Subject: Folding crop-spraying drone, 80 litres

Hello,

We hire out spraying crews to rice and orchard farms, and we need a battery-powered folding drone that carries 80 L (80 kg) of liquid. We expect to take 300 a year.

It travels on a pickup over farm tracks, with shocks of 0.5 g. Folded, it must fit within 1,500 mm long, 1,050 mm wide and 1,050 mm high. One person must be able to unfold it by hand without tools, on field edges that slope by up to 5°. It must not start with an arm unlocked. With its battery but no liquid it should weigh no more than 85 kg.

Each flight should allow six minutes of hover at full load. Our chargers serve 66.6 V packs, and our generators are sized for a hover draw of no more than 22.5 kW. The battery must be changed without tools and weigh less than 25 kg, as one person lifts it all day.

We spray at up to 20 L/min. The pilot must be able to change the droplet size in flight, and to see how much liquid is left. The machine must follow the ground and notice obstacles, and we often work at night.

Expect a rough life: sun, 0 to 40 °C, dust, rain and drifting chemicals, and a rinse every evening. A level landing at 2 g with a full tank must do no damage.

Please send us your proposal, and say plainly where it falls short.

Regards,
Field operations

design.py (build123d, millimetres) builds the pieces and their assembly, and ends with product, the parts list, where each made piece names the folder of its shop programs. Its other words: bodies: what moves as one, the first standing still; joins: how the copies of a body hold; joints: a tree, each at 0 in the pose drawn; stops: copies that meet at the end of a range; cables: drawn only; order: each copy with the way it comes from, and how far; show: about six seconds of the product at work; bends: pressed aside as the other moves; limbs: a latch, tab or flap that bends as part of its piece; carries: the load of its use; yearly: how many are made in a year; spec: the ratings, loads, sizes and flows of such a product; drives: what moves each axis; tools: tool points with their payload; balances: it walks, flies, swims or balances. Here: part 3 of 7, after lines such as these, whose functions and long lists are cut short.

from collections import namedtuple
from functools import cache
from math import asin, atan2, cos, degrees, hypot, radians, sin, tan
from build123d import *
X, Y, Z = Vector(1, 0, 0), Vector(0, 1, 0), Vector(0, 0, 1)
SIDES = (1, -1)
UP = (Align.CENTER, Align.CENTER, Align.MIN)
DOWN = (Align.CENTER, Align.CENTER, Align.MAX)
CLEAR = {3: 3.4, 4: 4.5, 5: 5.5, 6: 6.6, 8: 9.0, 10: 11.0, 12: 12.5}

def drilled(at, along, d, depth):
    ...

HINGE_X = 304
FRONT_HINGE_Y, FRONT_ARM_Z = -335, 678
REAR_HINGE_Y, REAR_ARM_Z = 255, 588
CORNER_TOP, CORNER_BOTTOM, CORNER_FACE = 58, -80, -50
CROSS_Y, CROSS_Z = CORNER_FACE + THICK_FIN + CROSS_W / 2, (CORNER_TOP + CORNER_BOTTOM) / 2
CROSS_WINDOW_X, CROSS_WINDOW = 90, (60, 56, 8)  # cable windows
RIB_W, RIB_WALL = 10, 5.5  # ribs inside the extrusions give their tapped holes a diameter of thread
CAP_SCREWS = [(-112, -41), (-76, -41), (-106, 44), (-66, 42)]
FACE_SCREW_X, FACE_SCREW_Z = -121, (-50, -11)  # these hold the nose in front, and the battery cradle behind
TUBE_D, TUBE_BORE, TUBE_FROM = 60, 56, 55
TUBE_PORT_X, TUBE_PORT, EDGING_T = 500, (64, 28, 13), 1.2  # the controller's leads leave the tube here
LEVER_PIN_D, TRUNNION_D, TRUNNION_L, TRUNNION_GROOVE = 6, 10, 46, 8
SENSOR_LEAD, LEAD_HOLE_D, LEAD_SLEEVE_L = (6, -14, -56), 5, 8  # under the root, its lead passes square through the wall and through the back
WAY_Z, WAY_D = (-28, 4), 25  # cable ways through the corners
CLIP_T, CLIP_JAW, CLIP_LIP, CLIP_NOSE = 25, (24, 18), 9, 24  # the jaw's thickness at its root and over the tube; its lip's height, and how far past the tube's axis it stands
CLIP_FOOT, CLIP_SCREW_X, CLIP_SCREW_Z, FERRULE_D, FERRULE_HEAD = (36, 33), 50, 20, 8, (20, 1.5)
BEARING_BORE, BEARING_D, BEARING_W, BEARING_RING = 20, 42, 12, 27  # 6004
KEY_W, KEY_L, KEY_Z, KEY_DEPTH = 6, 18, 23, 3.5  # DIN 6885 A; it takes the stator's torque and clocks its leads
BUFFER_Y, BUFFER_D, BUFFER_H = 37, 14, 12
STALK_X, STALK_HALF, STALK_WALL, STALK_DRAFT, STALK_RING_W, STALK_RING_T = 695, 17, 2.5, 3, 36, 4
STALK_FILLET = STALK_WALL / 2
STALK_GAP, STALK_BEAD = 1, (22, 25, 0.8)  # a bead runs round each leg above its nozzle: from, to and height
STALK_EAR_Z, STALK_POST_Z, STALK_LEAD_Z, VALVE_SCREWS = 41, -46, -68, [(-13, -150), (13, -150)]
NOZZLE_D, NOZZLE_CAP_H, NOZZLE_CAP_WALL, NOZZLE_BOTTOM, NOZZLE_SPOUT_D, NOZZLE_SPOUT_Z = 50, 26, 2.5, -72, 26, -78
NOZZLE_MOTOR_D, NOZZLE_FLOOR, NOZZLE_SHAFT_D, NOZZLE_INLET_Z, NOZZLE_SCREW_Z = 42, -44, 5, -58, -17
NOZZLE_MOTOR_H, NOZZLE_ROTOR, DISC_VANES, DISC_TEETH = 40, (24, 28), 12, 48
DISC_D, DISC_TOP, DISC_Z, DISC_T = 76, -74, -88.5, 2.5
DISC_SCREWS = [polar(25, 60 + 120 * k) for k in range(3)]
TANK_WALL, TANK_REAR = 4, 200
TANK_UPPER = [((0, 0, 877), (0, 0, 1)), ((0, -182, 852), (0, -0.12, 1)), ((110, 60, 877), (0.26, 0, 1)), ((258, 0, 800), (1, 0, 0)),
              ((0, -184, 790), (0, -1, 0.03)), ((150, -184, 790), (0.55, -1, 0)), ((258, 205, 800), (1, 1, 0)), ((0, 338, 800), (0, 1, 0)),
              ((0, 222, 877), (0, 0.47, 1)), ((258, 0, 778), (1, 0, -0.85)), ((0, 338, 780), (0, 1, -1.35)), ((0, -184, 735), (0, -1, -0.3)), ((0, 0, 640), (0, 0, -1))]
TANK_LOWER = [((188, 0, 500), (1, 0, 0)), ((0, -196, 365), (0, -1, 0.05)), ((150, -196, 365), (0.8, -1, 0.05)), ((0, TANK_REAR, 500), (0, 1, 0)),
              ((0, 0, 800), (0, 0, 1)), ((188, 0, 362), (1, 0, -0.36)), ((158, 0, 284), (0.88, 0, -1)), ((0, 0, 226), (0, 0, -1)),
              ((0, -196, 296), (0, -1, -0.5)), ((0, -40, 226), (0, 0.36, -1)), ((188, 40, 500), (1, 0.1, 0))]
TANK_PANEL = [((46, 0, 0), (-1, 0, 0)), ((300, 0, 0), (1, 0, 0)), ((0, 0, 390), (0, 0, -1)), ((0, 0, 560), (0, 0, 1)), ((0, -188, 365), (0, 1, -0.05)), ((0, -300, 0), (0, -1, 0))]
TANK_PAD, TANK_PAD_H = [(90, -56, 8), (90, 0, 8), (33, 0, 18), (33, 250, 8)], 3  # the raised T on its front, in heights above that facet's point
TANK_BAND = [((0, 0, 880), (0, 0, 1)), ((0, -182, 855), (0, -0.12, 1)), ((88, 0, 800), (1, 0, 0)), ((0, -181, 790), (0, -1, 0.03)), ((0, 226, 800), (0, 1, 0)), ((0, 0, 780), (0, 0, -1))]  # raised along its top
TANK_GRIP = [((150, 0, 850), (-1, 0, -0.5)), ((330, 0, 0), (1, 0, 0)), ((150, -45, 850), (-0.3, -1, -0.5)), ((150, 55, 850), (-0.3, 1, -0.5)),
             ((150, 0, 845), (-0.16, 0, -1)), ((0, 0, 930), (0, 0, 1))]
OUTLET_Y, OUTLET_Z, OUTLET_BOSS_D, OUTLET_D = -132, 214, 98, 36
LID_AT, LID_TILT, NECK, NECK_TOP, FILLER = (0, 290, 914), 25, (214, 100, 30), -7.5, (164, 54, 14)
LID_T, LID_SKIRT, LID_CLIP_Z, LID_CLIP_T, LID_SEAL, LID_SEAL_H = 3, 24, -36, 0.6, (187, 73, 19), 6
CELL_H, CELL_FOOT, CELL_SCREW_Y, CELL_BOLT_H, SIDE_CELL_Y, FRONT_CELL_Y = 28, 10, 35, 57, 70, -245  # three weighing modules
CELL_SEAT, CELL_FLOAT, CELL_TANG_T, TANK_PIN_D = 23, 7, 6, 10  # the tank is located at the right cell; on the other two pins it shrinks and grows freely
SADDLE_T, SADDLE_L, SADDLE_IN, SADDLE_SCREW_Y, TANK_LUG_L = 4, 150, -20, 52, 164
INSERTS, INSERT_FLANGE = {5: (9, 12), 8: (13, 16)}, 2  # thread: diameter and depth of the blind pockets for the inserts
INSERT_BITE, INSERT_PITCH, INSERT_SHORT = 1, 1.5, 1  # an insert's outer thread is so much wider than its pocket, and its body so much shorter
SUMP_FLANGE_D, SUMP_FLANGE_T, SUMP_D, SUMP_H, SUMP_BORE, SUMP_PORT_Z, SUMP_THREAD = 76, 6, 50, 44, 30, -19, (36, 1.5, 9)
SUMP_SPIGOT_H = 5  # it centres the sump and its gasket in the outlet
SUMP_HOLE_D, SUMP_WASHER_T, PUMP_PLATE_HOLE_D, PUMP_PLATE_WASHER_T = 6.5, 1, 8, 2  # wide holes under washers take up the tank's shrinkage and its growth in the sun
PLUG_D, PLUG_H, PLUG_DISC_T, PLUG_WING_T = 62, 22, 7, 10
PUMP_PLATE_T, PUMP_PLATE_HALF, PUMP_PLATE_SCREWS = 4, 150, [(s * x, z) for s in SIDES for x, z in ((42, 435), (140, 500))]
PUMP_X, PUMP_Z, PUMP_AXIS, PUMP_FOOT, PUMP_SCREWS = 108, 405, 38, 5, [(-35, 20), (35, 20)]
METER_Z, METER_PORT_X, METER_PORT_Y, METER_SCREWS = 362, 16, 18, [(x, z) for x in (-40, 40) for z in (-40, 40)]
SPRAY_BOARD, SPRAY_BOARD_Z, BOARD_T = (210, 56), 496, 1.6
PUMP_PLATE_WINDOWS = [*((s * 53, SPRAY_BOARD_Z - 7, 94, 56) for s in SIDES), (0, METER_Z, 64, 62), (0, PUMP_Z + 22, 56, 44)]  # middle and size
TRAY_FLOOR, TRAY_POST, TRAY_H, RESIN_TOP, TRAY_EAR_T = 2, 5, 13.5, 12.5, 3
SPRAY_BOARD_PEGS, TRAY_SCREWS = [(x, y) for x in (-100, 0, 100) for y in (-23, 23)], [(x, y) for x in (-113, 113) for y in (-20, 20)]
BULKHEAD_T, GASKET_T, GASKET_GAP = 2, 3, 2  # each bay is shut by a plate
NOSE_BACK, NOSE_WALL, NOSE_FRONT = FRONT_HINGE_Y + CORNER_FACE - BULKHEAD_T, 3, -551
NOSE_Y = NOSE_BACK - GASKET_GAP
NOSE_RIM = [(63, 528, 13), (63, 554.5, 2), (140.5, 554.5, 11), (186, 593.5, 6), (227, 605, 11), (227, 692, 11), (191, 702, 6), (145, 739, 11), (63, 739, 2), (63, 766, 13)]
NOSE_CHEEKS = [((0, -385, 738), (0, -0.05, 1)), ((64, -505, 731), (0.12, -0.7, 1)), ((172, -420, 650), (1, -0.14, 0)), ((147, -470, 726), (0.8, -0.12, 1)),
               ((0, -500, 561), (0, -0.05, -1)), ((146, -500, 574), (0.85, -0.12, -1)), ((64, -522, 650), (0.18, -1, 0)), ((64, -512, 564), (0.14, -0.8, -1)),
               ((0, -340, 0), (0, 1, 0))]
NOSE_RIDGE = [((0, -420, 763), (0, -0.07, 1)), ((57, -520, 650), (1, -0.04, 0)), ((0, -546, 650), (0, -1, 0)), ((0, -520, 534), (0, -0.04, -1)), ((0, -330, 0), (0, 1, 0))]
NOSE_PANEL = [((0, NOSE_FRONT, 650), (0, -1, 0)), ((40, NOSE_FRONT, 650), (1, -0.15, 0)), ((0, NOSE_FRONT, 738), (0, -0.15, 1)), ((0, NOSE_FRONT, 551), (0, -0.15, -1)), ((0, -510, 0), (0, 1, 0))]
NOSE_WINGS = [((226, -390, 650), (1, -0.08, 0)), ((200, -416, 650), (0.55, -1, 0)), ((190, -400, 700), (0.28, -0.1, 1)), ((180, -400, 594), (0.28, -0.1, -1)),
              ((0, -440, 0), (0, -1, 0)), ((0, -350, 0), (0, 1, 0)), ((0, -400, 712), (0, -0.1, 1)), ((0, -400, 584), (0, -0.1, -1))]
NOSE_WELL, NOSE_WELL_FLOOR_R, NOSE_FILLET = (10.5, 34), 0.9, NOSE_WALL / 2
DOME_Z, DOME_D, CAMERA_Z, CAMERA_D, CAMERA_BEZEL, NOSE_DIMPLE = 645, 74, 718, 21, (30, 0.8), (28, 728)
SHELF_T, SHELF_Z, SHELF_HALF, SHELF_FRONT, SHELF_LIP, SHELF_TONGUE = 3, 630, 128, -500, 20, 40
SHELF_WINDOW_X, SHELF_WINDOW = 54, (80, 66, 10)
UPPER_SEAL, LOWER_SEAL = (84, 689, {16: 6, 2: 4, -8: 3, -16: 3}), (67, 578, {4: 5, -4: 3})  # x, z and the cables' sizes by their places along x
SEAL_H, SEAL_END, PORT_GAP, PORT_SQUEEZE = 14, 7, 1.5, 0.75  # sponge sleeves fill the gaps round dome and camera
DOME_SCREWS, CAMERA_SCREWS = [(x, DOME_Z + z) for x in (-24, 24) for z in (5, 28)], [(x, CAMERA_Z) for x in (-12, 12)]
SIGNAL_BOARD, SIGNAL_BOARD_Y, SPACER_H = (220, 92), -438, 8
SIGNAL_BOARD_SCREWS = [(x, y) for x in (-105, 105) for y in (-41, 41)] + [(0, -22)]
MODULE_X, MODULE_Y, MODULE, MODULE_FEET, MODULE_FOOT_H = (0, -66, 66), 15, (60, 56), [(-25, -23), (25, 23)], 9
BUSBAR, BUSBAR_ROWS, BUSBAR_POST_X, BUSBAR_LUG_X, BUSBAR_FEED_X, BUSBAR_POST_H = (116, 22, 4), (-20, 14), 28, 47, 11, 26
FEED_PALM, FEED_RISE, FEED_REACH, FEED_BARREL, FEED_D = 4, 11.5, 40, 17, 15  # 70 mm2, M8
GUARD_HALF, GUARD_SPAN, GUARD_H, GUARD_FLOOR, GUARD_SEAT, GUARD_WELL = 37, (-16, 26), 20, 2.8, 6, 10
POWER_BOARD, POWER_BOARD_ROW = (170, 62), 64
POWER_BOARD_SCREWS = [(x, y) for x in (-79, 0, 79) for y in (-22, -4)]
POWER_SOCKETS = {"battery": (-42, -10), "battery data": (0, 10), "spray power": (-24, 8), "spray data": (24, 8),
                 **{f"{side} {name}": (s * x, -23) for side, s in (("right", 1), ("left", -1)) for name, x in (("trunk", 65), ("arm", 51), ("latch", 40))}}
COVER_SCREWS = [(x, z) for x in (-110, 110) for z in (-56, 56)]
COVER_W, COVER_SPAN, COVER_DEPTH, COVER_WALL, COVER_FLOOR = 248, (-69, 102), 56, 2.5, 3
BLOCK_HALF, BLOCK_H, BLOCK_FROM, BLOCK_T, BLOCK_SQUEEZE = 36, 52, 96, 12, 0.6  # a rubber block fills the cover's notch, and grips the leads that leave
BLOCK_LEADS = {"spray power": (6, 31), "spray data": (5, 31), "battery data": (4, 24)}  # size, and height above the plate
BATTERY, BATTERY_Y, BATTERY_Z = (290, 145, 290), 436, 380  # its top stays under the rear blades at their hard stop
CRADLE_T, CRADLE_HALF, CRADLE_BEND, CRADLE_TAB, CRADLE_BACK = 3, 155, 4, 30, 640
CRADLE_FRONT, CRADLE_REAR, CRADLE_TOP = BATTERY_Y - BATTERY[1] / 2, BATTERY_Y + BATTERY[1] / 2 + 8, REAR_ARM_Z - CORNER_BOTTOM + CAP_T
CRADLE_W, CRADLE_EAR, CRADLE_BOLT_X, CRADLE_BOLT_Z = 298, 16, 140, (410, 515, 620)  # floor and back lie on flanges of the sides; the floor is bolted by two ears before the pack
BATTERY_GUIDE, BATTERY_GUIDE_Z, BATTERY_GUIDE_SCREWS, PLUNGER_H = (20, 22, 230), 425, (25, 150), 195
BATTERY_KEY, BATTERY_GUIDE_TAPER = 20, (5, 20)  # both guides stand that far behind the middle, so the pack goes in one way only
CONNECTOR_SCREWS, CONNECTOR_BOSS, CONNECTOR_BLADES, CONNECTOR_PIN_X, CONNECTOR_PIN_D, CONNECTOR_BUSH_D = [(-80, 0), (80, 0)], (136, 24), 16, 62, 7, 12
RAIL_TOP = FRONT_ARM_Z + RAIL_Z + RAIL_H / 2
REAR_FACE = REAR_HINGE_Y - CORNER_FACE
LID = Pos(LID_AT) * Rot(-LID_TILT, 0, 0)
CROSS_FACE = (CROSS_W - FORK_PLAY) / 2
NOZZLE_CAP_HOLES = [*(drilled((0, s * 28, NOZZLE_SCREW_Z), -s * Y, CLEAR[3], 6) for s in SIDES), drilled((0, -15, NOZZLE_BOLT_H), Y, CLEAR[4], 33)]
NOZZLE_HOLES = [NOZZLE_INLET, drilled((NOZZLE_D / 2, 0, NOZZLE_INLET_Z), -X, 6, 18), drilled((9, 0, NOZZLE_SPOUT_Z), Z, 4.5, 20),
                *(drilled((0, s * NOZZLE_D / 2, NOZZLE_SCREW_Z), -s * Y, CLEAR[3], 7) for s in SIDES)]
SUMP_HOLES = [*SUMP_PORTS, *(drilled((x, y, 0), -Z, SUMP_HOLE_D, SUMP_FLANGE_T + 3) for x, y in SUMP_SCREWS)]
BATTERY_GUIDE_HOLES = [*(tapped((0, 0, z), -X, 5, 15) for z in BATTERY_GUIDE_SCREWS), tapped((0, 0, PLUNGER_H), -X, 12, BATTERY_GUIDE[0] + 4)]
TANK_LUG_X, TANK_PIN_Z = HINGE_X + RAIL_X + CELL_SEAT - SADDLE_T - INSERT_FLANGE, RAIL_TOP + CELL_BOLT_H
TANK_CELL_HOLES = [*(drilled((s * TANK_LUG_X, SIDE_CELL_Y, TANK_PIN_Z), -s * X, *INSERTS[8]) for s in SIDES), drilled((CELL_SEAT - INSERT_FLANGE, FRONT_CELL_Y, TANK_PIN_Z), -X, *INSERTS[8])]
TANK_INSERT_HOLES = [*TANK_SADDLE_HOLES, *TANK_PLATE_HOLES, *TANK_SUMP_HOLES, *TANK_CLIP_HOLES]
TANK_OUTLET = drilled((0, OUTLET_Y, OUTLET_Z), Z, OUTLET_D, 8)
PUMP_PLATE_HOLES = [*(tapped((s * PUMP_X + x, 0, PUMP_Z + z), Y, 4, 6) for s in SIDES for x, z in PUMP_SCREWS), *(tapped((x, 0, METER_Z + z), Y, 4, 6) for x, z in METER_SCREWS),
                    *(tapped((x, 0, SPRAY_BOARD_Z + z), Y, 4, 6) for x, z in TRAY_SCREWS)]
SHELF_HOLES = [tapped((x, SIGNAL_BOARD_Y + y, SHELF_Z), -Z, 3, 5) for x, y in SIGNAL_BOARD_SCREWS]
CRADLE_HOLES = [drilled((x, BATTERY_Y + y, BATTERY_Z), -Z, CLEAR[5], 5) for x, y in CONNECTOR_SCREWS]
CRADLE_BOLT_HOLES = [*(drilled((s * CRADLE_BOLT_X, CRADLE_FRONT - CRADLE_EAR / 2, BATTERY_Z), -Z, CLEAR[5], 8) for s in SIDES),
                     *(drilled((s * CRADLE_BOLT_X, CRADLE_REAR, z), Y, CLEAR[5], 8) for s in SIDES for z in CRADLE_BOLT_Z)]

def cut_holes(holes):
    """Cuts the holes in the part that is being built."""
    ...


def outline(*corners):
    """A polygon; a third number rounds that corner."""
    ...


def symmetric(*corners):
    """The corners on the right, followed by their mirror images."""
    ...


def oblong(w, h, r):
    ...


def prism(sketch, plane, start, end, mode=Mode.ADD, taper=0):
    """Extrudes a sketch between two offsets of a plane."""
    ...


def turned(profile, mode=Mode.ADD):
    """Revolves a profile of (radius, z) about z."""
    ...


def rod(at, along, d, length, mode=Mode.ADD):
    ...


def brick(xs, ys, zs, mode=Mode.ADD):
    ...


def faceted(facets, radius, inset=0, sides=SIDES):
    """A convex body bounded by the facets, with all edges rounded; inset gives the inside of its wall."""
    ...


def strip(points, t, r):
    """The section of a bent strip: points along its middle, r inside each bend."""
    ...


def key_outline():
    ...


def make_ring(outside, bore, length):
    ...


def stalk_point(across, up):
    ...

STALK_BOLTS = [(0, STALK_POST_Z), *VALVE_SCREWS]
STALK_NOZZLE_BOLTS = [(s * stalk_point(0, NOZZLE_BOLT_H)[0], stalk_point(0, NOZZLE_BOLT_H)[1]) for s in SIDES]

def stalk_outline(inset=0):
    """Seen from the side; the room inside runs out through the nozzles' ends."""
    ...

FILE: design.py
def stalk_skin():
    """Half of the forked stalk with half of its collar, before it is hollowed. It parts on y = 0."""
    ring = TUBE_D / 2 + STALK_RING_T
    with BuildPart() as collar:
        rod((-STALK_RING_W, 0, 0), X, 2 * ring, 2 * STALK_RING_W)
        brick((-STALK_RING_W, STALK_RING_W), (0, STALK_RING_T), (0, STALK_EAR_Z + 12))
        fillet(collar.edges(Select.NEW).filter_by(Axis.X), STALK_RING_T / 2)
        prism(oblong(STALK_RING_W, 2 * STALK_EAR_Z + 16, 6), Plane.XZ, 0, -ring - 1, Mode.INTERSECT, STALK_DRAFT)
    with BuildPart() as skin:
        prism(stalk_outline(), Plane.XZ, 0, -STALK_HALF, taper=STALK_DRAFT)
        add(collar.part)
        low, high, rise = STALK_BEAD
        bead = [stalk_point(s * (18 + rise), up) for s, up in ((1, low), (1, high), (-1, high), (-1, low))]
        for s in SIDES:
            prism(outline(*[(s * x, z) for x, z in bead][::-s]), Plane.XZ, 0, -STALK_HALF - rise, taper=STALK_DRAFT)
    return skin.part


def make_stalk_half():
    with BuildPart() as room:
        prism(stalk_outline(STALK_WALL), Plane.XZ, 0, STALK_WALL - STALK_HALF, taper=STALK_DRAFT)
        prism(oblong(4 * STALK_RING_W, TUBE_D + 2 * STALK_WALL, 1), Plane.XZ, 0, -STALK_HALF, Mode.SUBTRACT, -1)
        for x, z in STALK_BOLTS:
            with Locations(Plane((x, 0, z), z_dir=Y)):
                Cone(4.5, 4.9, STALK_HALF, align=UP, mode=Mode.SUBTRACT)
        fillet([e for e in room.edges() if e.bounding_box().max.Y > 1], STALK_FILLET)
    with BuildPart() as half:
        add(stalk_skin())
        add(room.part, mode=Mode.SUBTRACT)
        rod((-STALK_RING_W, 0, 0), X, TUBE_D, 2 * STALK_RING_W, Mode.SUBTRACT)
        for x, z in [(0, STALK_EAR_Z), *STALK_BOLTS, *STALK_NOZZLE_BOLTS]:
            with Locations(Plane((x, 0, z), z_dir=Y)):
                Cone(2.4, 2.2, STALK_HALF, align=UP, mode=Mode.SUBTRACT)
        brick((-STALK_RING_W, STALK_RING_W), (0, STALK_GAP / 2), (STALK_POST_Z - 8, STALK_EAR_Z + 12), Mode.SUBTRACT)  # the bolts draw the collar shut
        rod((-STALK_RING_W, 0, STALK_LEAD_Z), X, 10, 2 * STALK_RING_W, Mode.SUBTRACT)  # the motors' cables come in here
    return half.part


NOZZLE_STUB = (29.2, 2 * (STALK_HALF - STALK_WALL) - 0.2, 22)
NOZZLE_STUB_R, NOZZLE_STUB_ROOT, NOZZLE_CAP_FILLET = 4, 0.8, 1.3


def nozzle_cap_skin():
    r = NOZZLE_D / 2 + 0.1 + NOZZLE_CAP_WALL
    with BuildPart() as skin:
        turned([(0, -NOZZLE_CAP_H), (r + 0.6, -NOZZLE_CAP_H), (r + 0.1, 0, 2.5), (0, 0)])
        prism(oblong(*NOZZLE_STUB[:2], NOZZLE_STUB_R), Plane.XY, 0, NOZZLE_STUB[2], taper=0.6)
        fillet(skin.faces().filter_by(Plane.XY).sort_by(Axis.Z)[1].inner_wires()[0].edges(), NOZZLE_STUB_ROOT)
    return skin.part


def make_nozzle_cap(drill=True):
    r, wall = NOZZLE_D / 2 + 0.1, NOZZLE_CAP_WALL
    with BuildPart() as cap:
        add(nozzle_cap_skin())
        turned([(0, -NOZZLE_CAP_H), (r + 0.3, -NOZZLE_CAP_H), (r, -wall, NOZZLE_CAP_FILLET), (0, -wall)], Mode.SUBTRACT)
        prism(oblong(NOZZLE_STUB[0] - 2 * wall, NOZZLE_STUB[1] - 2 * wall, NOZZLE_STUB_R - wall), Plane.XY, -wall, NOZZLE_STUB[2], Mode.SUBTRACT, 0.6)
        if drill:
            cut_holes(NOZZLE_CAP_HOLES)
    return cap.part


NOZZLE_OUTSIDE = [(NOZZLE_D / 2 - NOZZLE_CAP_FILLET, -NOZZLE_CAP_WALL), (NOZZLE_D / 2, -NOZZLE_CAP_WALL - NOZZLE_CAP_FILLET), (NOZZLE_D / 2, NOZZLE_BOTTOM + 3), (NOZZLE_D / 2 - 3, NOZZLE_BOTTOM),
                  (NOZZLE_SPOUT_D / 2, NOZZLE_BOTTOM), (NOZZLE_SPOUT_D / 2, NOZZLE_SPOUT_Z)]
NOZZLE_INSIDE = [(NOZZLE_MOTOR_D / 2 + 0.6, -NOZZLE_CAP_WALL), (NOZZLE_MOTOR_D / 2 + 0.05, -NOZZLE_CAP_WALL - 1.5), (NOZZLE_MOTOR_D / 2 + 0.05, NOZZLE_FLOOR)]
NOZZLE_SEAL_SEAT, NOZZLE_SHAFT_HOLE = (12, 4), 5.5  # shaft seal 5 x 12 x 4


def make_nozzle_housing():
    """The motor's heat sink: the motor is bedded in thermal paste, and the spray in the channel below and the downwash take its 52 W away."""
    with BuildPart() as housing:
        turned([*NOZZLE_OUTSIDE, (0, NOZZLE_SPOUT_Z), (0, NOZZLE_FLOOR), *reversed(NOZZLE_INSIDE)])
        rod((0, 0, NOZZLE_FLOOR), -Z, NOZZLE_SHAFT_HOLE, NOZZLE_FLOOR - NOZZLE_SPOUT_Z, Mode.SUBTRACT)
        rod((0, 0, NOZZLE_FLOOR), -Z, *NOZZLE_SEAL_SEAT, Mode.SUBTRACT)
        cut_holes(NOZZLE_HOLES)
    return housing.part


DISC_CONE_OUTSIDE = [(DISC_D / 2, DISC_Z + 1.5), (DISC_D / 2 - 0.1, DISC_Z + 3), (22, DISC_TOP)]


def disc_cone_skin():
    with BuildPart() as skin:
        turned([(0, DISC_Z + 1.5), *DISC_CONE_OUTSIDE, (0, DISC_TOP)])
    return skin.part


def make_disc_cone():
    """The liquid leaves through the gap between its rim and the plate."""
    with BuildPart() as cone:
        turned([*DISC_CONE_OUTSIDE, (15, DISC_TOP), (15.1, DISC_TOP - 2), (21.3, DISC_TOP - 2), (DISC_D / 2 - 1.6, DISC_Z + 1.5)])
        with Locations(*[(x, y, DISC_Z) for x, y in DISC_SCREWS]):
            Cone(2.5, 2.8, 12.3, align=UP)
        add(disc_cone_skin() + Pos(0, 0, DISC_Z) * Cylinder(30, 3), mode=Mode.INTERSECT)
        with Locations(*[(x, y, DISC_Z) for x, y in DISC_SCREWS]):
            Cylinder(0.9, 7.5, align=UP, mode=Mode.SUBTRACT)
    return cone.part


DISC_HUB_TOP, DISC_FLAT = NOZZLE_SPOUT_Z - 2, 2


def disc_plate_skin():
    with BuildPart() as skin:
        turned([(0, DISC_Z - DISC_T), (DISC_D / 2, DISC_Z - DISC_T), (DISC_D / 2 - 0.1, DISC_Z), (5, DISC_Z, 1), (4.8, DISC_HUB_TOP), (0, DISC_HUB_TOP)])
        for count, radius, size, height in ((DISC_VANES, 21.5, (15, 1.6), 4), (DISC_TEETH, 35.8, (3, 1.4), 1)):  # vanes spin the liquid up, and teeth split it
            with BuildSketch(Plane.XY.offset(DISC_Z)):
                with PolarLocations(radius, count, 180 / count):
                    Rectangle(*size)
            extrude(amount=height, taper=2)
        with BuildSketch(Plane.XY.offset(DISC_Z)):  # the shaft's end, with its flat
            Circle(NOZZLE_SHAFT_D / 2 + 0.02)
            split(bisect_by=Plane.YZ.offset(DISC_FLAT + 0.02), keep=Keep.BOTTOM)
        extrude(amount=DISC_HUB_TOP - DISC_Z, mode=Mode.SUBTRACT)
    return skin.part


def make_disc_plate():
    with BuildPart() as plate:
        add(disc_plate_skin())
        cut_holes([drilled((0, 0, DISC_Z - DISC_T), Z, 3.2, DISC_T), *(drilled((x, y, DISC_Z - DISC_T), Z, 2.5, DISC_T) for x, y in DISC_SCREWS)])
    return plate.part


# Tank
def insert_room(d, depth, wall):
    """The domed pocket for an insert; with wall, the boss that forms over it, with its blend."""
    r = d / 2 + wall
    foot = [(r + 3.5, -1), (r + 3.5, wall), (r, wall, 2.8)] if wall else [(r, -1)]
    with BuildPart() as room:
        turned([(0, -1), *foot, (r, depth + wall, r - 0.5), (0, depth + wall)])
    return room.part

@cache
def tank_skin(inset=0):
    """The tank's outside; with inset, the room in it. The wall runs closed over each insert."""
    lug_z, lug_y = RAIL_TOP + CELL_H, TANK_LUG_L / 2
    side_lugs = [((TANK_LUG_X, 0, 0), X), ((0, SIDE_CELL_Y + lug_y, 0), Y), ((0, SIDE_CELL_Y - lug_y, 0), -Y), ((0, 0, lug_z + SADDLE_T), -Z), ((0, 0, 800), Z)]
    front_lug = [((CELL_SEAT - INSERT_FLANGE, 0, 0), X), ((0, FRONT_CELL_Y - 27, 0), -Y), ((0, -150, 0), Y), ((0, 0, lug_z), -Z), ((0, FRONT_CELL_Y, lug_z + 56), (0, -0.2, 1))]
    front = Plane(TANK_LOWER[1][0], x_dir=X, z_dir=TANK_LOWER[1][1])
    with BuildPart() as neck:
        prism(oblong(NECK[0] - 2 * inset, NECK[1] - 2 * inset, NECK[2] - inset), Plane(LID), -93, NECK_TOP - inset)
        fillet(neck.faces().sort_by(Axis(Plane(LID).origin, Plane(LID).z_dir))[-1].edges(), 8.5 - inset)
    with BuildPart() as outlet:
        rod((0, OUTLET_Y, OUTLET_Z + inset), Z, OUTLET_BOSS_D - 2 * inset, 90)
        fillet(outlet.edges().sort_by(Axis.Z)[0], 8 - inset)
    with BuildSketch() as pad:
        add(outline(*symmetric(*TANK_PAD)))
        if inset:
            offset(amount=-0.4 * inset)
    with BuildPart() as skin:
        add(faceted(TANK_LOWER, 34, inset))
        for body, blend in ((faceted(TANK_UPPER, 28, inset), 4), (faceted(side_lugs, 10, inset), 4), (faceted(front_lug, 10, inset), 4), (neck.part, 4), (outlet.part, 2)):
            add(body)
            fillet(skin.edges(Select.NEW), blend + inset)
        add(faceted(TANK_BAND, 28, inset))
        for facets, radius in ((TANK_PANEL, 16), (TANK_GRIP, 12)):
            recess = faceted(facets, radius, -inset, (1,))
            add([recess, recess.mirror(Plane.YZ)], mode=Mode.SUBTRACT)
            fillet(skin.edges(Select.NEW), 8 - inset)
        prism(pad.sketch, front, -0.5 - inset, TANK_PAD_H - inset, taper=45)
        for h in TANK_CELL_HOLES + TANK_INSERT_HOLES:
            add(Plane(h.at, z_dir=h.along) * insert_room(h.d, h.depth, inset), mode=Mode.SUBTRACT)
    return skin.part


def make_tank():
    with BuildPart() as tank:
        add(tank_skin())
        add(tank_skin(TANK_WALL), mode=Mode.SUBTRACT)
        prism(oblong(*FILLER), Plane(LID), NECK_TOP, NECK_TOP - 2 * TANK_WALL, Mode.SUBTRACT)
        cut_holes([TANK_OUTLET])
    return tank.part


def make_tank_saddle():
    """Spreads the cell's push along the tank's lug. Origin as the load cell's."""
    floor, wall = CELL_H + SADDLE_T / 2, CELL_SEAT - SADDLE_T / 2
    with BuildPart() as saddle:
        prism(strip([(SADDLE_IN, floor), (wall, floor), (wall, CELL_BOLT_H + 12)], SADDLE_T, SADDLE_T), Plane.XZ, -SADDLE_L / 2, SADDLE_L / 2)
        with BuildSketch(Plane.YZ.offset(CELL_SEAT)):
            with Locations(*[(s * SADDLE_SCREW_Y, CELL_BOLT_H) for s in SIDES]):
                SlotCenterToCenter(3, CLEAR[5] + 0.5)
            with Locations((0, CELL_BOLT_H)):
                Circle(8.4 / 2)
        extrude(amount=-SADDLE_T, mode=Mode.SUBTRACT)
    return saddle.part


LID_SIZE = (NECK[0] + 2 * LID_T + 3, NECK[1] + 2 * LID_T + 3, NECK[2] + LID_T + 1.5)
LID_BEAD = 3


def lid_skin(inset=0):
    w, h, r = LID_SIZE
    with BuildPart() as skin:
        prism(oblong(w - 2 * inset, h - 2 * inset, r - inset), Plane.XY, -LID_SKIRT, -inset, taper=1.5)
        fillet(skin.faces().sort_by(Axis.Z)[-1].edges(), 11 - inset)
        if not inset:
            prism(oblong(w + 2 * LID_BEAD, h + 2 * LID_BEAD, r + LID_BEAD), Plane.XY, -LID_SKIRT, 3 - LID_SKIRT, taper=1)
    return skin.part


def make_lid():
    with BuildPart() as lid:
        add(lid_skin())
        add(lid_skin(LID_T), mode=Mode.SUBTRACT)
        rod((0, 0, 0), -Z, 12, LID_T, Mode.SUBTRACT)  # breather
    return lid.part


SUMP_GASKET_T = 2.5


def make_sump_gasket():  # 55 Shore A, squeezed to the height of the inserts' collars
    return make_ring(46, OUTLET_D, SUMP_GASKET_T)


SUMP_OUTSIDE = [(SUMP_D / 2 - 0.5, -SUMP_H), (SUMP_D / 2, -SUMP_H + 0.5), (SUMP_D / 2, -SUMP_FLANGE_T), (SUMP_FLANGE_D / 2, -SUMP_FLANGE_T), (SUMP_FLANGE_D / 2, 0),
                (OUTLET_D / 2 - 0.15, 0), (OUTLET_D / 2 - 0.15, SUMP_SPIGOT_H - 1), (OUTLET_D / 2 - 1, SUMP_SPIGOT_H)]
SUMP_RELIEF, SUMP_THROAT = 3.5, (22, 4)


def make_sump():
    (d, _, length), (throat, lip) = SUMP_THREAD, SUMP_THROAT
    with BuildPart() as sump:
        turned([*SUMP_OUTSIDE, (throat / 2, SUMP_SPIGOT_H), (throat / 2, -lip), (SUMP_BORE / 2, -lip), (SUMP_BORE / 2, length + SUMP_RELIEF - SUMP_H), (d / 2, length + SUMP_RELIEF - SUMP_H), (d / 2, -SUMP_H)])
        cut_holes(SUMP_HOLES)
    return sump.part


FILTER_BORE, PLUG_TOP, PLUG_RELIEF = 23, SUMP_THREAD[2] + 4, 2.4
PLUG_STUB = [(FILTER_BORE / 2 - 0.5, PLUG_TOP), (FILTER_BORE / 2 + 0.045, PLUG_TOP - 1), (FILTER_BORE / 2 + 0.045, SUMP_THREAD[2])]  # the filter is pushed on it
PLUG_PROFILE = [(SUMP_THREAD[0] / 2 - 1.2, SUMP_THREAD[2]), (SUMP_THREAD[0] / 2, SUMP_THREAD[2] - 1.2), (SUMP_THREAD[0] / 2, PLUG_RELIEF), (SUMP_THREAD[0] / 2 - 1.2, PLUG_RELIEF), (SUMP_THREAD[0] / 2 - 1.2, 0),
                (PLUG_D / 2 - 1, 0), (PLUG_D / 2, -1), (PLUG_D / 2, 1 - PLUG_H), (PLUG_D / 2 - 1, -PLUG_H)]
PLUG_SEAL_T = 1.7


def make_filter_plug():
    with BuildPart() as plug:
        turned([(0, PLUG_TOP), *PLUG_STUB, *PLUG_PROFILE, (0, -PLUG_H)])
        for s in SIDES:
            brick((-PLUG_D, PLUG_D), (s * PLUG_WING_T / 2, s * PLUG_D), (-PLUG_H, -PLUG_DISC_T), Mode.SUBTRACT)
    return plug.part


def make_pump_plate():
    with BuildPart() as plate:
        with BuildSketch(Plane.XZ):
            add(outline(*symmetric((52, METER_Z - 50, 6), (52, PUMP_Z - 5, 10), (PUMP_PLATE_HALF, PUMP_Z + 5, 6), (PUMP_PLATE_HALF, SPRAY_BOARD_Z + 32, 6))))
            with Locations(*PUMP_PLATE_SCREWS):
                Circle(PUMP_PLATE_HOLE_D / 2, mode=Mode.SUBTRACT)
            for x, z, w, h in PUMP_PLATE_WINDOWS:
                with Locations((x, z)):
                    RectangleRounded(w, h, 8, mode=Mode.SUBTRACT)
        extrude(amount=-PUMP_PLATE_T)
        cut_holes(PUMP_PLATE_HOLES)
    return plate.part


def make_spray_tray():  # the board is potted in it
    w, h = SPRAY_BOARD
    with BuildPart() as tray:
        prism(oblong(w + 6, h + 6, 6), Plane.XY, 0, TRAY_H)
        prism(oblong(w + 26, h - 4, 5), Plane.XY, 0, TRAY_EAR_T)
        prism(oblong(w + 2, h + 2, 4), Plane.XY, TRAY_FLOOR, TRAY_H, Mode.SUBTRACT)
        with Locations(*SPRAY_BOARD_PEGS):
            Cylinder(3.2, TRAY_POST, align=UP)
            Cylinder(1.4, TRAY_POST + 3, align=UP)
        cut_holes([drilled((x, y, 0), Z, CLEAR[4], TRAY_EAR_T) for x, y in TRAY_SCREWS])
    return tray.part


def potting():
    """It covers every pin and track; only sealed plugs, cans and modules stand out of it."""
    w, h = SPRAY_BOARD
    with BuildPart() as resin:
        prism(oblong(w + 2, h + 2, 4), Plane.XY, TRAY_FLOOR, RESIN_TOP)
        prism(oblong(w, h, 3), Plane.XY, TRAY_POST, TRAY_POST + BOARD_T, Mode.SUBTRACT)
        add(make_spray_tray(), mode=Mode.SUBTRACT)
    return resin.part


def bare_board(size, holes):
    with BuildPart() as board:
        with BuildSketch():
            RectangleRounded(*size, 3)
            with Locations(*holes):
                Circle(1.6, mode=Mode.SUBTRACT)
        extrude(amount=BOARD_T)
    return board.part


SIGNAL_BOARD_HOLES = [*SIGNAL_BOARD_SCREWS, *[(x + u, MODULE_Y + v) for x in MODULE_X for u, v in MODULE_FEET]]


def make_spray_board():
    return bare_board(SPRAY_BOARD, SPRAY_BOARD_PEGS)


def make_signal_board():
    return bare_board(SIGNAL_BOARD, SIGNAL_BOARD_HOLES)


def make_power_board():
    return bare_board(POWER_BOARD, POWER_BOARD_SCREWS)


# Nose
NOSE_SCREWS = [(s * (HINGE_X + FACE_SCREW_X), FRONT_ARM_Z + z) for s in SIDES for z in FACE_SCREW_Z]


def nose_wells(inset, depth):
    """The wells for the nose's screws, to a depth before the bulkhead; with inset, their walls too."""
    (w, h), grow, back = NOSE_WELL, inset * 0.8, Plane.XZ.offset(-NOSE_BACK)
    wider = grow + (depth - NOSE_WALL + inset) * tan(radians(1))
    with BuildPart() as wells:
        for x, z in NOSE_SCREWS:
            prism(Pos(x, z) * oblong(w + 2 * wider, h + 2 * wider + inset, 4 + wider), back, depth, NOSE_WALL - inset, taper=1)
        if not inset:
            fillet(wells.edges().group_by(Axis.Y)[-1], NOSE_WELL_FLOOR_R)
    return wells.part


@cache
def nose_skin(inset=0):
    """The nose before it is hollowed; with inset, the room in it. The slots in its wings are wells for its screws, which stand on the bulkhead."""
    with BuildPart() as skin:
        add(faceted(NOSE_CHEEKS, 10, inset))
        for facets, radius in ((NOSE_RIDGE, 12), (NOSE_PANEL, 5), (NOSE_WINGS, 7)):
            add(faceted(facets, radius, inset))
            fillet(skin.edges(Select.NEW), NOSE_FILLET + inset)
        split(bisect_by=Plane.XZ.offset(-NOSE_Y), keep=Keep.TOP)
        add(nose_wells(inset, 55), mode=Mode.SUBTRACT)
        if inset:
            fillet([e for e in skin.edges(Select.NEW) if e.center().Y < NOSE_Y - 1], NOSE_FILLET)
        else:
            add(nose_wells(NOSE_WALL, GASKET_GAP))
            with Locations(Plane((0, NOSE_FRONT, CAMERA_Z), z_dir=-Y)):
                Cone(CAMERA_BEZEL[0] / 2 + 0.8, CAMERA_BEZEL[0] / 2, CAMERA_BEZEL[1], align=UP)
            with Locations(*[Plane((s * NOSE_DIMPLE[0], NOSE_FRONT, NOSE_DIMPLE[1]), z_dir=Y) for s in SIDES]):
                Cone(2.2, 1.5, 0.7, align=UP, mode=Mode.SUBTRACT)
    return skin.part


def make_nose():
    with BuildPart() as nose:
        add(nose_skin())
        add(nose_skin(NOSE_WALL), mode=Mode.SUBTRACT)
        cut_holes([drilled((0, NOSE_FRONT, DOME_Z), Y, DOME_D + 2 * PORT_GAP, 10), drilled((0, NOSE_FRONT, CAMERA_Z), Y, CAMERA_D + 2 * PORT_GAP, NOSE_WALL),
                   *(drilled((x, NOSE_BACK, z), -Y, CLEAR[5], NOSE_WALL) for x, z in NOSE_SCREWS)])
    return nose.part


SHELF_SCREWS = [(x, FRONT_ARM_Z + CROSS_Z + z) for x, z in COVER_SCREWS]
BULKHEAD_SPACER = CROSS_Y - CROSS_FACE - CORNER_FACE


def seal_outline(cables, grow=0):
    return oblong(max(cables) - min(cables) + 2 * (SEAL_END + grow), SEAL_H + 2 * grow, 5 + grow)


def make_bulkhead():
    with BuildPart() as bulkhead:
        with BuildSketch(Plane.XZ.offset(-NOSE_BACK)):
            add(outline(*symmetric(*NOSE_RIM)))
            for points, size in ((NOSE_SCREWS, 5), (SHELF_SCREWS, 4)):
                with Locations(*points):
                    Circle(CLEAR[size] / 2, mode=Mode.SUBTRACT)
            for x, z, cables in (UPPER_SEAL, LOWER_SEAL):
                with Locations((x, z), (-x, z)):
                    add(seal_outline(cables), mode=Mode.SUBTRACT)
        extrude(amount=-BULKHEAD_T)
    return bulkhead.part


def make_nose_gasket():  # closed-cell EPDM sponge
    with BuildPart() as gasket:
        with BuildSketch(Plane.XZ):
            add(outline(*symmetric(*NOSE_RIM)))
            offset(amount=-10, mode=Mode.SUBTRACT)
        extrude(amount=GASKET_T)
    return gasket.part


def cable_seal(cables):
    """It is slit, and closes round the cables as it is pushed home."""
    with BuildPart() as seal:
        prism(seal_outline(cables, 2.5), Plane.XZ, 0, 2)
        prism(seal_outline(cables, 0.8), Plane.XZ, 0, -4)
        cut_holes([drilled((x, -2, 0), Y, d, 6) for x, d in cables.items()])
    return seal.part


def make_shelf():
    """A tray with two cheeks, which carries the signal board; its tongue carries the laser scanner and the camera."""
    t, half = SHELF_T, SHELF_T / 2
    low, high = min(z for _, z in SHELF_SCREWS), max(z for _, z in SHELF_SCREWS) + 5.5
    floor, back, front, side, flat = SHELF_Z - half, NOSE_BACK - half, SHELF_FRONT + half, SHELF_HALF - half, SHELF_HALF - 2 * t - 1
    with BuildPart() as cheeks:
        prism(strip([(-side, high), (-side, floor), (side, floor), (side, high)], t, t), Plane.XZ, -SHELF_FRONT - 2 * t - 1, -NOSE_BACK + 2 * t + 1)
        prism(outline((SHELF_FRONT, 600), (NOSE_BACK, 600), (NOSE_BACK, high), (NOSE_BACK - 16, high, 8), (SHELF_FRONT, SHELF_Z + 10)), Plane.YZ, -200, 200, Mode.INTERSECT)
        prism(outline((NOSE_BACK - 22, SHELF_Z + 14, 5), (NOSE_BACK - 22, high - 24, 5), (SHELF_FRONT + 26, SHELF_Z + 14, 3)), Plane.YZ, -200, 200, Mode.SUBTRACT)
    with BuildPart() as shelf:
        prism(strip([(back, low - 9), (back, floor), (front, floor), (front, CAMERA_Z + 14)], t, t), Plane.YZ, -flat, flat)
        prism(outline(*symmetric((flat, 590), (flat, SHELF_Z + SHELF_LIP, 4), (SHELF_TONGUE + 10, SHELF_Z + SHELF_LIP, 10), (SHELF_TONGUE, CAMERA_Z + 14, 5))), Plane.XZ, 300, 600, Mode.INTERSECT)
        add(cheeks.part)
        for s in SIDES:
            prism(Pos(s * SHELF_WINDOW_X, SIGNAL_BOARD_Y) * oblong(*SHELF_WINDOW), Plane.XY, SHELF_Z - t, SHELF_Z, Mode.SUBTRACT)
            prism(strip([(s * side, NOSE_BACK - 2 * t - 2), (s * side, back), (s * (SHELF_SCREWS[-1][0] - 9), back)], t, t), Plane.XY, high - 22, high)
        cut_holes([*SHELF_HOLES, *(drilled((x, NOSE_BACK, z), -Y, CLEAR[4], 4) for x, z in SHELF_SCREWS), *(drilled((x, SHELF_FRONT, z), Y, CLEAR[4], 4) for x, z in DOME_SCREWS + CAMERA_SCREWS),
                   *(drilled((0, SHELF_FRONT, z), Y, 10, 4) for z in (DOME_Z + 28, CAMERA_Z))])
    return shelf.part


# Power bay
def make_busbar():
    with BuildPart() as bar:
        with BuildSketch():
            RectangleRounded(*BUSBAR[:2], 3)
            for x, d in ((BUSBAR_POST_X, CLEAR[5]), (BUSBAR_LUG_X, CLEAR[6])):
                with Locations((x, 0), (-x, 0)):
                    Circle(d / 2, mode=Mode.SUBTRACT)
            with Locations((BUSBAR_FEED_X, 0)):
                Circle(CLEAR[8] / 2, mode=Mode.SUBTRACT)
        extrude(amount=BUSBAR[2])
    return bar.part


GUARD_HOLES = [drilled((s * BUSBAR_POST_X, 0, GUARD_SEAT), -Z, CLEAR[5], GUARD_SEAT + 3) for s in SIDES]


def make_lug_guard():
    """It covers the minus bar, carries the plus lug across it, and keeps both feed lugs from turning. Origin on that bar."""
    end = GUARD_SPAN[1]
    with BuildPart() as guard:
        brick((-GUARD_HALF, GUARD_HALF), GUARD_SPAN, (0, GUARD_H))
        brick((BUSBAR_FEED_X - FEED_BARREL / 2 - 0.2, BUSBAR_FEED_X + FEED_BARREL / 2 + 0.2), GUARD_SPAN, (GUARD_FLOOR, GUARD_H), Mode.SUBTRACT)
        with BuildSketch():
            with Locations((-BUSBAR_FEED_X, end / 2)):
                SlotCenterToCenter(end, 18.6, rotation=90)
        extrude(amount=GUARD_H, mode=Mode.SUBTRACT)
        cut_holes(GUARD_HOLES)
        for h in GUARD_HOLES:
            rod(h.at, Z, GUARD_WELL, GUARD_H, Mode.SUBTRACT)
    return guard.part


def cover_rim(grow):
    top, bottom = COVER_SPAN
    return Pos(0, (top + bottom) / 2) * oblong(COVER_W + 2 * grow, bottom - top + 2 * grow, 10 + grow)


def make_bay_plate():
    """It is bedded on the crossmember in sealant."""
    w, h, r = CROSS_WINDOW
    with BuildPart() as plate:
        with BuildSketch():
            add(outline(*symmetric((COVER_W / 2 + 3, COVER_SPAN[0] - 2, 12), (COVER_W / 2 + 3, BLOCK_FROM + BLOCK_T, 12))))
            with Locations(*[(s * CROSS_WINDOW_X, 0) for s in SIDES]):
                RectangleRounded(w + 1, h + 1, r, mode=Mode.SUBTRACT)
            for size, points in ((4, COVER_SCREWS), (5, [(s * BUSBAR_POST_X, y) for s in SIDES for y in BUSBAR_ROWS]), (3, [(x, POWER_BOARD_ROW + y) for x, y in POWER_BOARD_SCREWS])):
                with Locations(*points):
                    Circle(CLEAR[size] / 2, mode=Mode.SUBTRACT)
        extrude(amount=-BULKHEAD_T)
    return plate.part


def make_bay_gasket():  # closed-cell EPDM sponge; its ends lie against the lead block
    with BuildPart() as gasket:
        with BuildSketch():
            add(cover_rim(2))
            add(cover_rim(-3.4), mode=Mode.SUBTRACT)
            with Locations((0, COVER_SPAN[1])):
                Rectangle(2 * (BLOCK_HALF + BLOCK_SQUEEZE), 20, mode=Mode.SUBTRACT)
        extrude(amount=GASKET_T)
    return gasket.part


def cover_notch(grow=0):
    return outline(*symmetric((BLOCK_HALF + grow, 0), (BLOCK_HALF + grow, GASKET_T), (BLOCK_HALF - 3 + grow, BLOCK_H + grow, 8)))


BLOCK_HOLES = [drilled((POWER_SOCKETS[name][0], BLOCK_FROM, z), Y, d, BLOCK_T + 3) for name, (d, z) in BLOCK_LEADS.items()]


def make_lead_block():
    """It is slit to each hole when the leads are laid in."""
    with BuildPart() as block:
        with BuildSketch(Plane.XZ.offset(-BLOCK_FROM)):
            add(cover_notch(BLOCK_SQUEEZE))
            with Locations(*[(s * BUSBAR_FEED_X, BUSBAR_POST_H + BUSBAR[2] + FEED_RISE) for s in SIDES]):
                Circle(FEED_D / 2, mode=Mode.SUBTRACT)
        extrude(amount=-BLOCK_T)
        cut_holes(BLOCK_HOLES)
    return block.part


def rear_cover_skin(inset=0):
    """The cover before it is hollowed, with the wells of its screws; with inset, the room in it. The wells stand on the bay's plate; y points down."""
    with BuildPart() as skin:
        prism(cover_rim(-inset), Plane.XY, GASKET_GAP, COVER_DEPTH - inset, taper=1.5)
        fillet(skin.faces().sort_by(Axis.Z)[-1].edges(), 4 - inset)
        floor = 0 if inset else COVER_FLOOR
        with Locations(*[(x, y, floor) for x, y in COVER_SCREWS]):
            Cone(4 + 0.8 * inset, 5 + 0.8 * inset, COVER_DEPTH - floor, align=UP, mode=Mode.SUBTRACT)
        if not inset:
            with Locations(*COVER_SCREWS):
                Cone(5.8, 5.9, GASKET_GAP, align=UP)
    return skin.part


def rear_cover_opening():
    with BuildPart() as opening:
        prism(cover_notch(), Plane.XZ, 6 - COVER_SPAN[1], -30 - COVER_SPAN[1])
    return opening.part


def make_rear_cover():
    with BuildPart() as cover:
        add(rear_cover_skin())
        add(rear_cover_skin(COVER_WALL), mode=Mode.SUBTRACT)
        add(rear_cover_opening(), mode=Mode.SUBTRACT)
        cut_holes([drilled((x, y, COVER_FLOOR), -Z, CLEAR[4], COVER_FLOOR) for x, y in COVER_SCREWS])
    return cover.part


CRADLE_SCREWS = [(s * (HINGE_X + FACE_SCREW_X), REAR_ARM_Z - z) for s in SIDES for z in FACE_SCREW_Z]


def make_battery_cradle():
    """The floor and the braced back; it is bolted to the flanges of the two sides."""
    t, r = CRADLE_T, CRADLE_BEND
    floor, back, rim, bend = BATTERY_Z - t / 2, CRADLE_REAR + t / 2, CRADLE_HALF + t - CRADLE_TAB, CRADLE_REAR - r - 1
    low, high, band = BATTERY_Z + 22, CRADLE_BACK - 16, 13
    middle = (low + high) / 2
    with BuildPart() as cradle:
        prism(strip([(CRADLE_FRONT - CRADLE_EAR, floor), (back, floor), (back, CRADLE_BACK)], t, r), Plane.YZ, -CRADLE_W / 2, CRADLE_W / 2)
        prism(Pos(0, CRADLE_FRONT - CRADLE_EAR) * oblong(2 * rim, 2 * CRADLE_EAR, 10), Plane.XY, BATTERY_Z - t, BATTERY_Z, Mode.SUBTRACT)
        for s, z in zip(SIDES, (high, low)):
            prism(outline((0, middle + s * band, 6), (rim - band, z, 4), (band - rim, z, 4)), Plane.XZ, -bend, -back - t, Mode.SUBTRACT)
            prism(outline((s * band, middle, 6), (s * rim, high - band, 4), (s * rim, low + band, 4)), Plane.XZ, -bend, -back - t, Mode.SUBTRACT)
            prism(Pos(s * (rim - 16), BATTERY_Y) * oblong(32, 100, 10), Plane.XY, BATTERY_Z - t, BATTERY_Z, Mode.SUBTRACT)
        prism(Pos(0, BATTERY_Y) * oblong(CONNECTOR_BOSS[0] + 3, CONNECTOR_BOSS[1] + 3, 5), Plane.XY, BATTERY_Z - t, BATTERY_Z, Mode.SUBTRACT)
        cut_holes([*CRADLE_HOLES, *CRADLE_BOLT_HOLES])
    return cradle.part


def make_cradle_side(side):
    """It is screwed to the corner's rear face; its top flange, screwed down on the corner, keeps it from swaying. Two inward flanges carry the floor and the back."""
    t, r = CRADLE_T, CRADLE_BEND
    wall, start, end, guide = CRADLE_HALF + t / 2, REAR_FACE + 12, CRADLE_REAR - r - 2, BATTERY_Y + BATTERY_KEY
    flange, rim, front, under, behind = CRADLE_HALF + t + r, CRADLE_HALF + t - CRADLE_TAB, CRADLE_FRONT - CRADLE_EAR, BATTERY_Z - 1.5 * t, CRADLE_REAR + 1.5 * t
    with BuildPart() as plate:
        prism(strip([(rim, under), (wall, under), (wall, CRADLE_TOP + t / 2), (flange + 12, CRADLE_TOP + t / 2)], t, r), Plane.XZ, -start, -end)
        prism(outline((front, under - t), (end, under - t), (end, 700), (start, 700), (start, 545), (front, BATTERY_Z + CRADLE_TAB, 20)), Plane.YZ, 0, 300, Mode.INTERSECT)
        prism(strip([(wall, end - t), (wall, behind), (rim, behind)], t, r), Plane.XY, BATTERY_Z + r + 2, CRADLE_BACK)
        prism(outline((CRADLE_FRONT + 18, 440, 8), (guide - 24, 440, 8), (guide - 24, 640, 8), (CRADLE_FRONT - 8, 640, 8), (CRADLE_FRONT - 8, 545, 20)), Plane.YZ, 0, 300, Mode.SUBTRACT)
        prism(strip([(wall, start), (wall, REAR_FACE + t / 2), (197, REAR_FACE + t / 2)], t, r), Plane.XY, 545, CRADLE_TOP - 12)
        prism(outline((flange + 6, start), (flange + 20, start, 4), (flange + 20, REAR_FACE - 18, 4), (237, REAR_FACE - 18, 6), (237, start - 6, 10), (flange + 12, guide), (flange + 6, guide)), Plane.XY, CRADLE_TOP, CRADLE_TOP + t)
        cut_holes([*(drilled((x, REAR_FACE, z), Y, CLEAR[5], 5) for x, z in CRADLE_SCREWS[:2]), *(drilled((HINGE_X + x, REAR_HINGE_Y - y, CRADLE_TOP), Z, CLEAR[5], 5) for x, y in CAP_SCREWS[:2]),
                   *CRADLE_BOLT_HOLES, *(drilled((CRADLE_HALF, guide, BATTERY_GUIDE_Z + h.at.Z), X, CLEAR[h.tap], 5) for h in BATTERY_GUIDE_HOLES)])
        if side < 0:
            mirror(about=Plane.YZ, mode=Mode.REPLACE)
    return plate.part


def make_battery_guide():
    (t, w, length), (side, rise) = BATTERY_GUIDE, BATTERY_GUIDE_TAPER
    with BuildPart() as guide:
        prism(outline(*symmetric((w / 2, 0), (w / 2, length - rise), (w / 2 - side, length))), Plane.YZ, -t, 0)
        prism(outline((-t, length - rise), (side - t, length), (-t, length)), Plane.XZ, -w, w, Mode.SUBTRACT)
        cut_holes(BATTERY_GUIDE_HOLES)
    return guide.part


# Standard parts
CAP_HEAD = {3: (5.5, 2.5), 4: (7, 3), 5: (8.5, 4), 6: (10, 5), 8: (13, 6)}  # head and key, ISO 4762
BUTTON_HEAD = {3: (5.7, 1.65, 2), 4: (7.6, 2.2, 2.5), 5: (9.5, 2.75, 3), 8: (14, 4.4, 5)}  # head, height and key, ISO 7380
NUT = {4: (7, 3.2, 5), 5: (8, 4.7, 6.2), 6: (10, 5.2, 7), 8: (13, 6.8, 9.2), 12: (18, 10.8, 14.4)}  # flats, hexagon and height with insert, ISO 7040
SHOULDER_HEAD = {8: 13, 10: 16, 16: 24}  # ISO 7379


def hexagon(flats, start, end, mode=Mode.ADD):
    with BuildSketch() as shape:
        RegularPolygon(flats / 2, 6, major_radius=False)
    prism(shape.sketch, Plane.XY, start, end, mode)


@cache
def cap_screw(d, length):
    head, key = CAP_HEAD[d]
    with BuildPart() as screw:
        turned([(0, -length), (d / 2, -length), (d / 2, 0), (head / 2, 0), (head / 2, 0.9 * d), (head / 2 - 0.1 * d, d), (0, d)])
        hexagon(key, 0.45 * d, d, Mode.SUBTRACT)
    return screw.part


@cache
def button_screw(d, length):
    head, h, key = BUTTON_HEAD[d]
    with BuildPart() as screw:
        turned([(0, -length), (d / 2, -length), (d / 2, 0), (head / 2, 0), (head / 2, 0.15 * h), (0.4 * head, 0.6 * h), (0.22 * head, h), (0, h)])
        hexagon(key, 0.4 * h, h, Mode.SUBTRACT)
    return screw.part

def tapping_screw(d, length):
    with BuildPart() as screw:
        turned([(0, -length), (0.1 * d, -length), (d / 2, 0.8 * d - length), (d / 2, 0), (0.95 * d, 0), (0.95 * d, 0.48 * d), (0.62 * d, 0.83 * d), (0, 0.83 * d)])
        for w, h in ((d, 0.25 * d), (0.25 * d, d)):
            brick((-w / 2, w / 2), (-h / 2, h / 2), (0.4 * d, d), Mode.SUBTRACT)
    return screw.part


def shoulder_screw(d, length, size, thread, head=0.7):
    """ISO 7379, or with a lower head."""
    with BuildPart() as screw:
        turned([(0, -length - thread), (size / 2, -length - thread), (size / 2, -length), (d / 2 - 0.5, -length), (d / 2 - 0.02, 0.5 - length), (d / 2 - 0.02, 0), (SHOULDER_HEAD[d] / 2, 0), (SHOULDER_HEAD[d] / 2, head * d, 0.6), (0, head * d)])
        hexagon(d / 2, (head - 0.4) * d, head * d, Mode.SUBTRACT)
    return screw.part


@cache
def nut(d, lock=True):
    flats, h, top = NUT[d]
    with BuildPart() as part:
        hexagon(flats, 0, h)
        if lock:
            Cylinder(0.46 * flats, top, align=UP)
        Cylinder(d / 2, top, align=UP, mode=Mode.SUBTRACT)
    return part.part


def flanged_bush(bore, outside, length, flange):
    with BuildPart() as bush:
        turned([(bore / 2 + 0.02, -length), (outside / 2 - 0.3, -length), (outside / 2 + 0.01, 0.5 - length), (outside / 2 + 0.01, 0), (flange / 2, 0), (flange / 2, 0.6), (flange / 2 - 1, 1), (bore / 2 + 0.4, 1), (bore / 2 + 0.02, 0.4)])
    return bush.part


def e_clip():
    with BuildPart() as clip:
        add(make_ring(16, TRUNNION_GROOVE, 1))
        prism(outline((0, -3.4), (2.5, -3.4), (9, -4.4), (9, 4.4), (2.5, 3.4), (0, 3.4)), Plane.XY, 0, 1, Mode.SUBTRACT)
    return clip.part


def dowel(d, length):
    with BuildPart() as pin:
        Cylinder(d / 2, length, align=UP)
        chamfer(pin.edges().filter_by(GeomType.CIRCLE), 0.6)
    return pin.part


def bearing_ring(seat, race, play):
    low, high, r = BEARING_W / 4 - play, 3 * BEARING_W / 4 + play, race / 2
    with BuildPart() as ring:
        turned([(seat / 2, 0), (r, 0), (r, low), (r - 1, low), (r - 1, high), (r, high), (r, BEARING_W), (seat / 2, BEARING_W)])
    return ring.part


def parallel_key():
    with BuildPart() as key:
        prism(key_outline(), Plane.XY, 0, KEY_W)
    return key.part


def spring_pin(d, length):
    """Drawn as it sits, with its slit closed."""
    with BuildPart() as pin:
        turned([(0.3 * d, 0), (d / 2 - 0.3, 0), (d / 2 + 0.02, -1.2), (d / 2 + 0.02, 1.2 - length), (d / 2 - 0.3, -length), (0.3 * d, -length)])
    return pin.part


def pillar(size, flats, height, stud):
    """A hexagonal spacer, with a stud below and a thread above."""
    with BuildPart() as part:
        hexagon(flats, 0, height)
        Cylinder(size / 2, stud, align=DOWN)
        rod((0, 0, height), -Z, size, min(height - 1, 2 * size + 1), Mode.SUBTRACT)
    return part.part


def clip_ferrule():
    """It takes the screw's pull, so that the clip cannot creep loose."""
    head, t = FERRULE_HEAD
    with BuildPart() as ferrule:
        turned([(2.7, 0), (FERRULE_D / 2, 0), (FERRULE_D / 2, CLIP_T), (head / 2, CLIP_T), (head / 2, CLIP_T + t), (2.7, CLIP_T + t)])
    return ferrule.part


def insert_grip(size):
    """Diameter and length of an insert's outer thread, which fills the straight part of its pocket."""
    d, depth = INSERTS[size]
    return d + INSERT_BITE, depth - d / 2 + 0.5


def blind_insert(size):
    """A pilot leads it into its narrower pocket, where it forms its own thread and holds 2.5 kN or more; its collar stands proud, so that the screw's pull stays in the metal."""
    (d, depth), (thread, grip) = INSERTS[size], insert_grip(size)
    pilot, collar = d / 2 - 0.5, thread / 2 + 1
    with BuildPart() as insert:
        turned([(0, INSERT_SHORT - depth), (pilot, INSERT_SHORT - depth, pilot - 2), (pilot, -grip), (thread / 2, -grip), (thread / 2, 0),
                (collar, 0), (collar, INSERT_FLANGE), (size / 2, INSERT_FLANGE), (size / 2, 3 - depth), (0, 3 - depth)])
    return insert.part


def hose_barb(size, thread, flats, d, length, bore):
    with BuildPart() as barb:
        turned([(bore / 2, -thread), (size / 2, -thread), (size / 2, 0), (d / 2, 0), (d / 2, length - 6), (d / 2 + 0.8, length - 6), (d / 2 - 0.6, length), (bore / 2, length)])
        hexagon(flats, 0, 4)
        Cylinder(bore / 2, 20, mode=Mode.SUBTRACT)
    return barb.part


def rubber_buffer():
    with BuildPart() as buffer:
        Cylinder(BUFFER_D / 2, BUFFER_H, align=UP)
        Cylinder(2.5, 8, align=DOWN)
    return buffer.part


def cable_lug(screw, barrel, palm, rise, reach):
    r = screw + 1
    with BuildPart() as lug:
        Cylinder(r, palm, align=UP)
        prism(outline((4, 0), (r + 2, 0), (2 * r, rise - barrel / 2), (2 * r, rise + 2), (r + 3, rise + 2), (r + 1, palm), (4, palm)), Plane.XZ, 1.5 - barrel / 2, barrel / 2 - 1.5)
        rod((r + 5, 0, rise), X, barrel, reach - r - 5)
        Cylinder(screw / 2 + 0.2, palm, align=UP, mode=Mode.SUBTRACT)
    return lug.part


def window_edging():
    w, h, r = CROSS_WINDOW
    with BuildPart() as edging:
        prism(oblong(w, h, r), Plane.XY, 0, -RIB_WALL)
        prism(oblong(w - 2 * EDGING_T, h - 2 * EDGING_T, r - EDGING_T), Plane.XY, 0, -RIB_WALL, Mode.SUBTRACT)
    return edging.part


def lead_sleeve():
    with BuildPart() as sleeve:
        turned([(1.5, 0), (LEAD_HOLE_D / 2 + 0.1, 0), (LEAD_HOLE_D / 2 + 0.1, -LEAD_SLEEVE_L), (1.5, -LEAD_SLEEVE_L)])
    return sleeve.part


def way_grommet():
    with BuildPart() as grommet:
        Cylinder(WAY_D / 2 + 0.15, 6, align=DOWN)
        cut_holes([drilled((0, y, 0), -Z, d, 6) for y, d in ((-7, 8), (0, 4), (7, 8))])
    return grommet.part
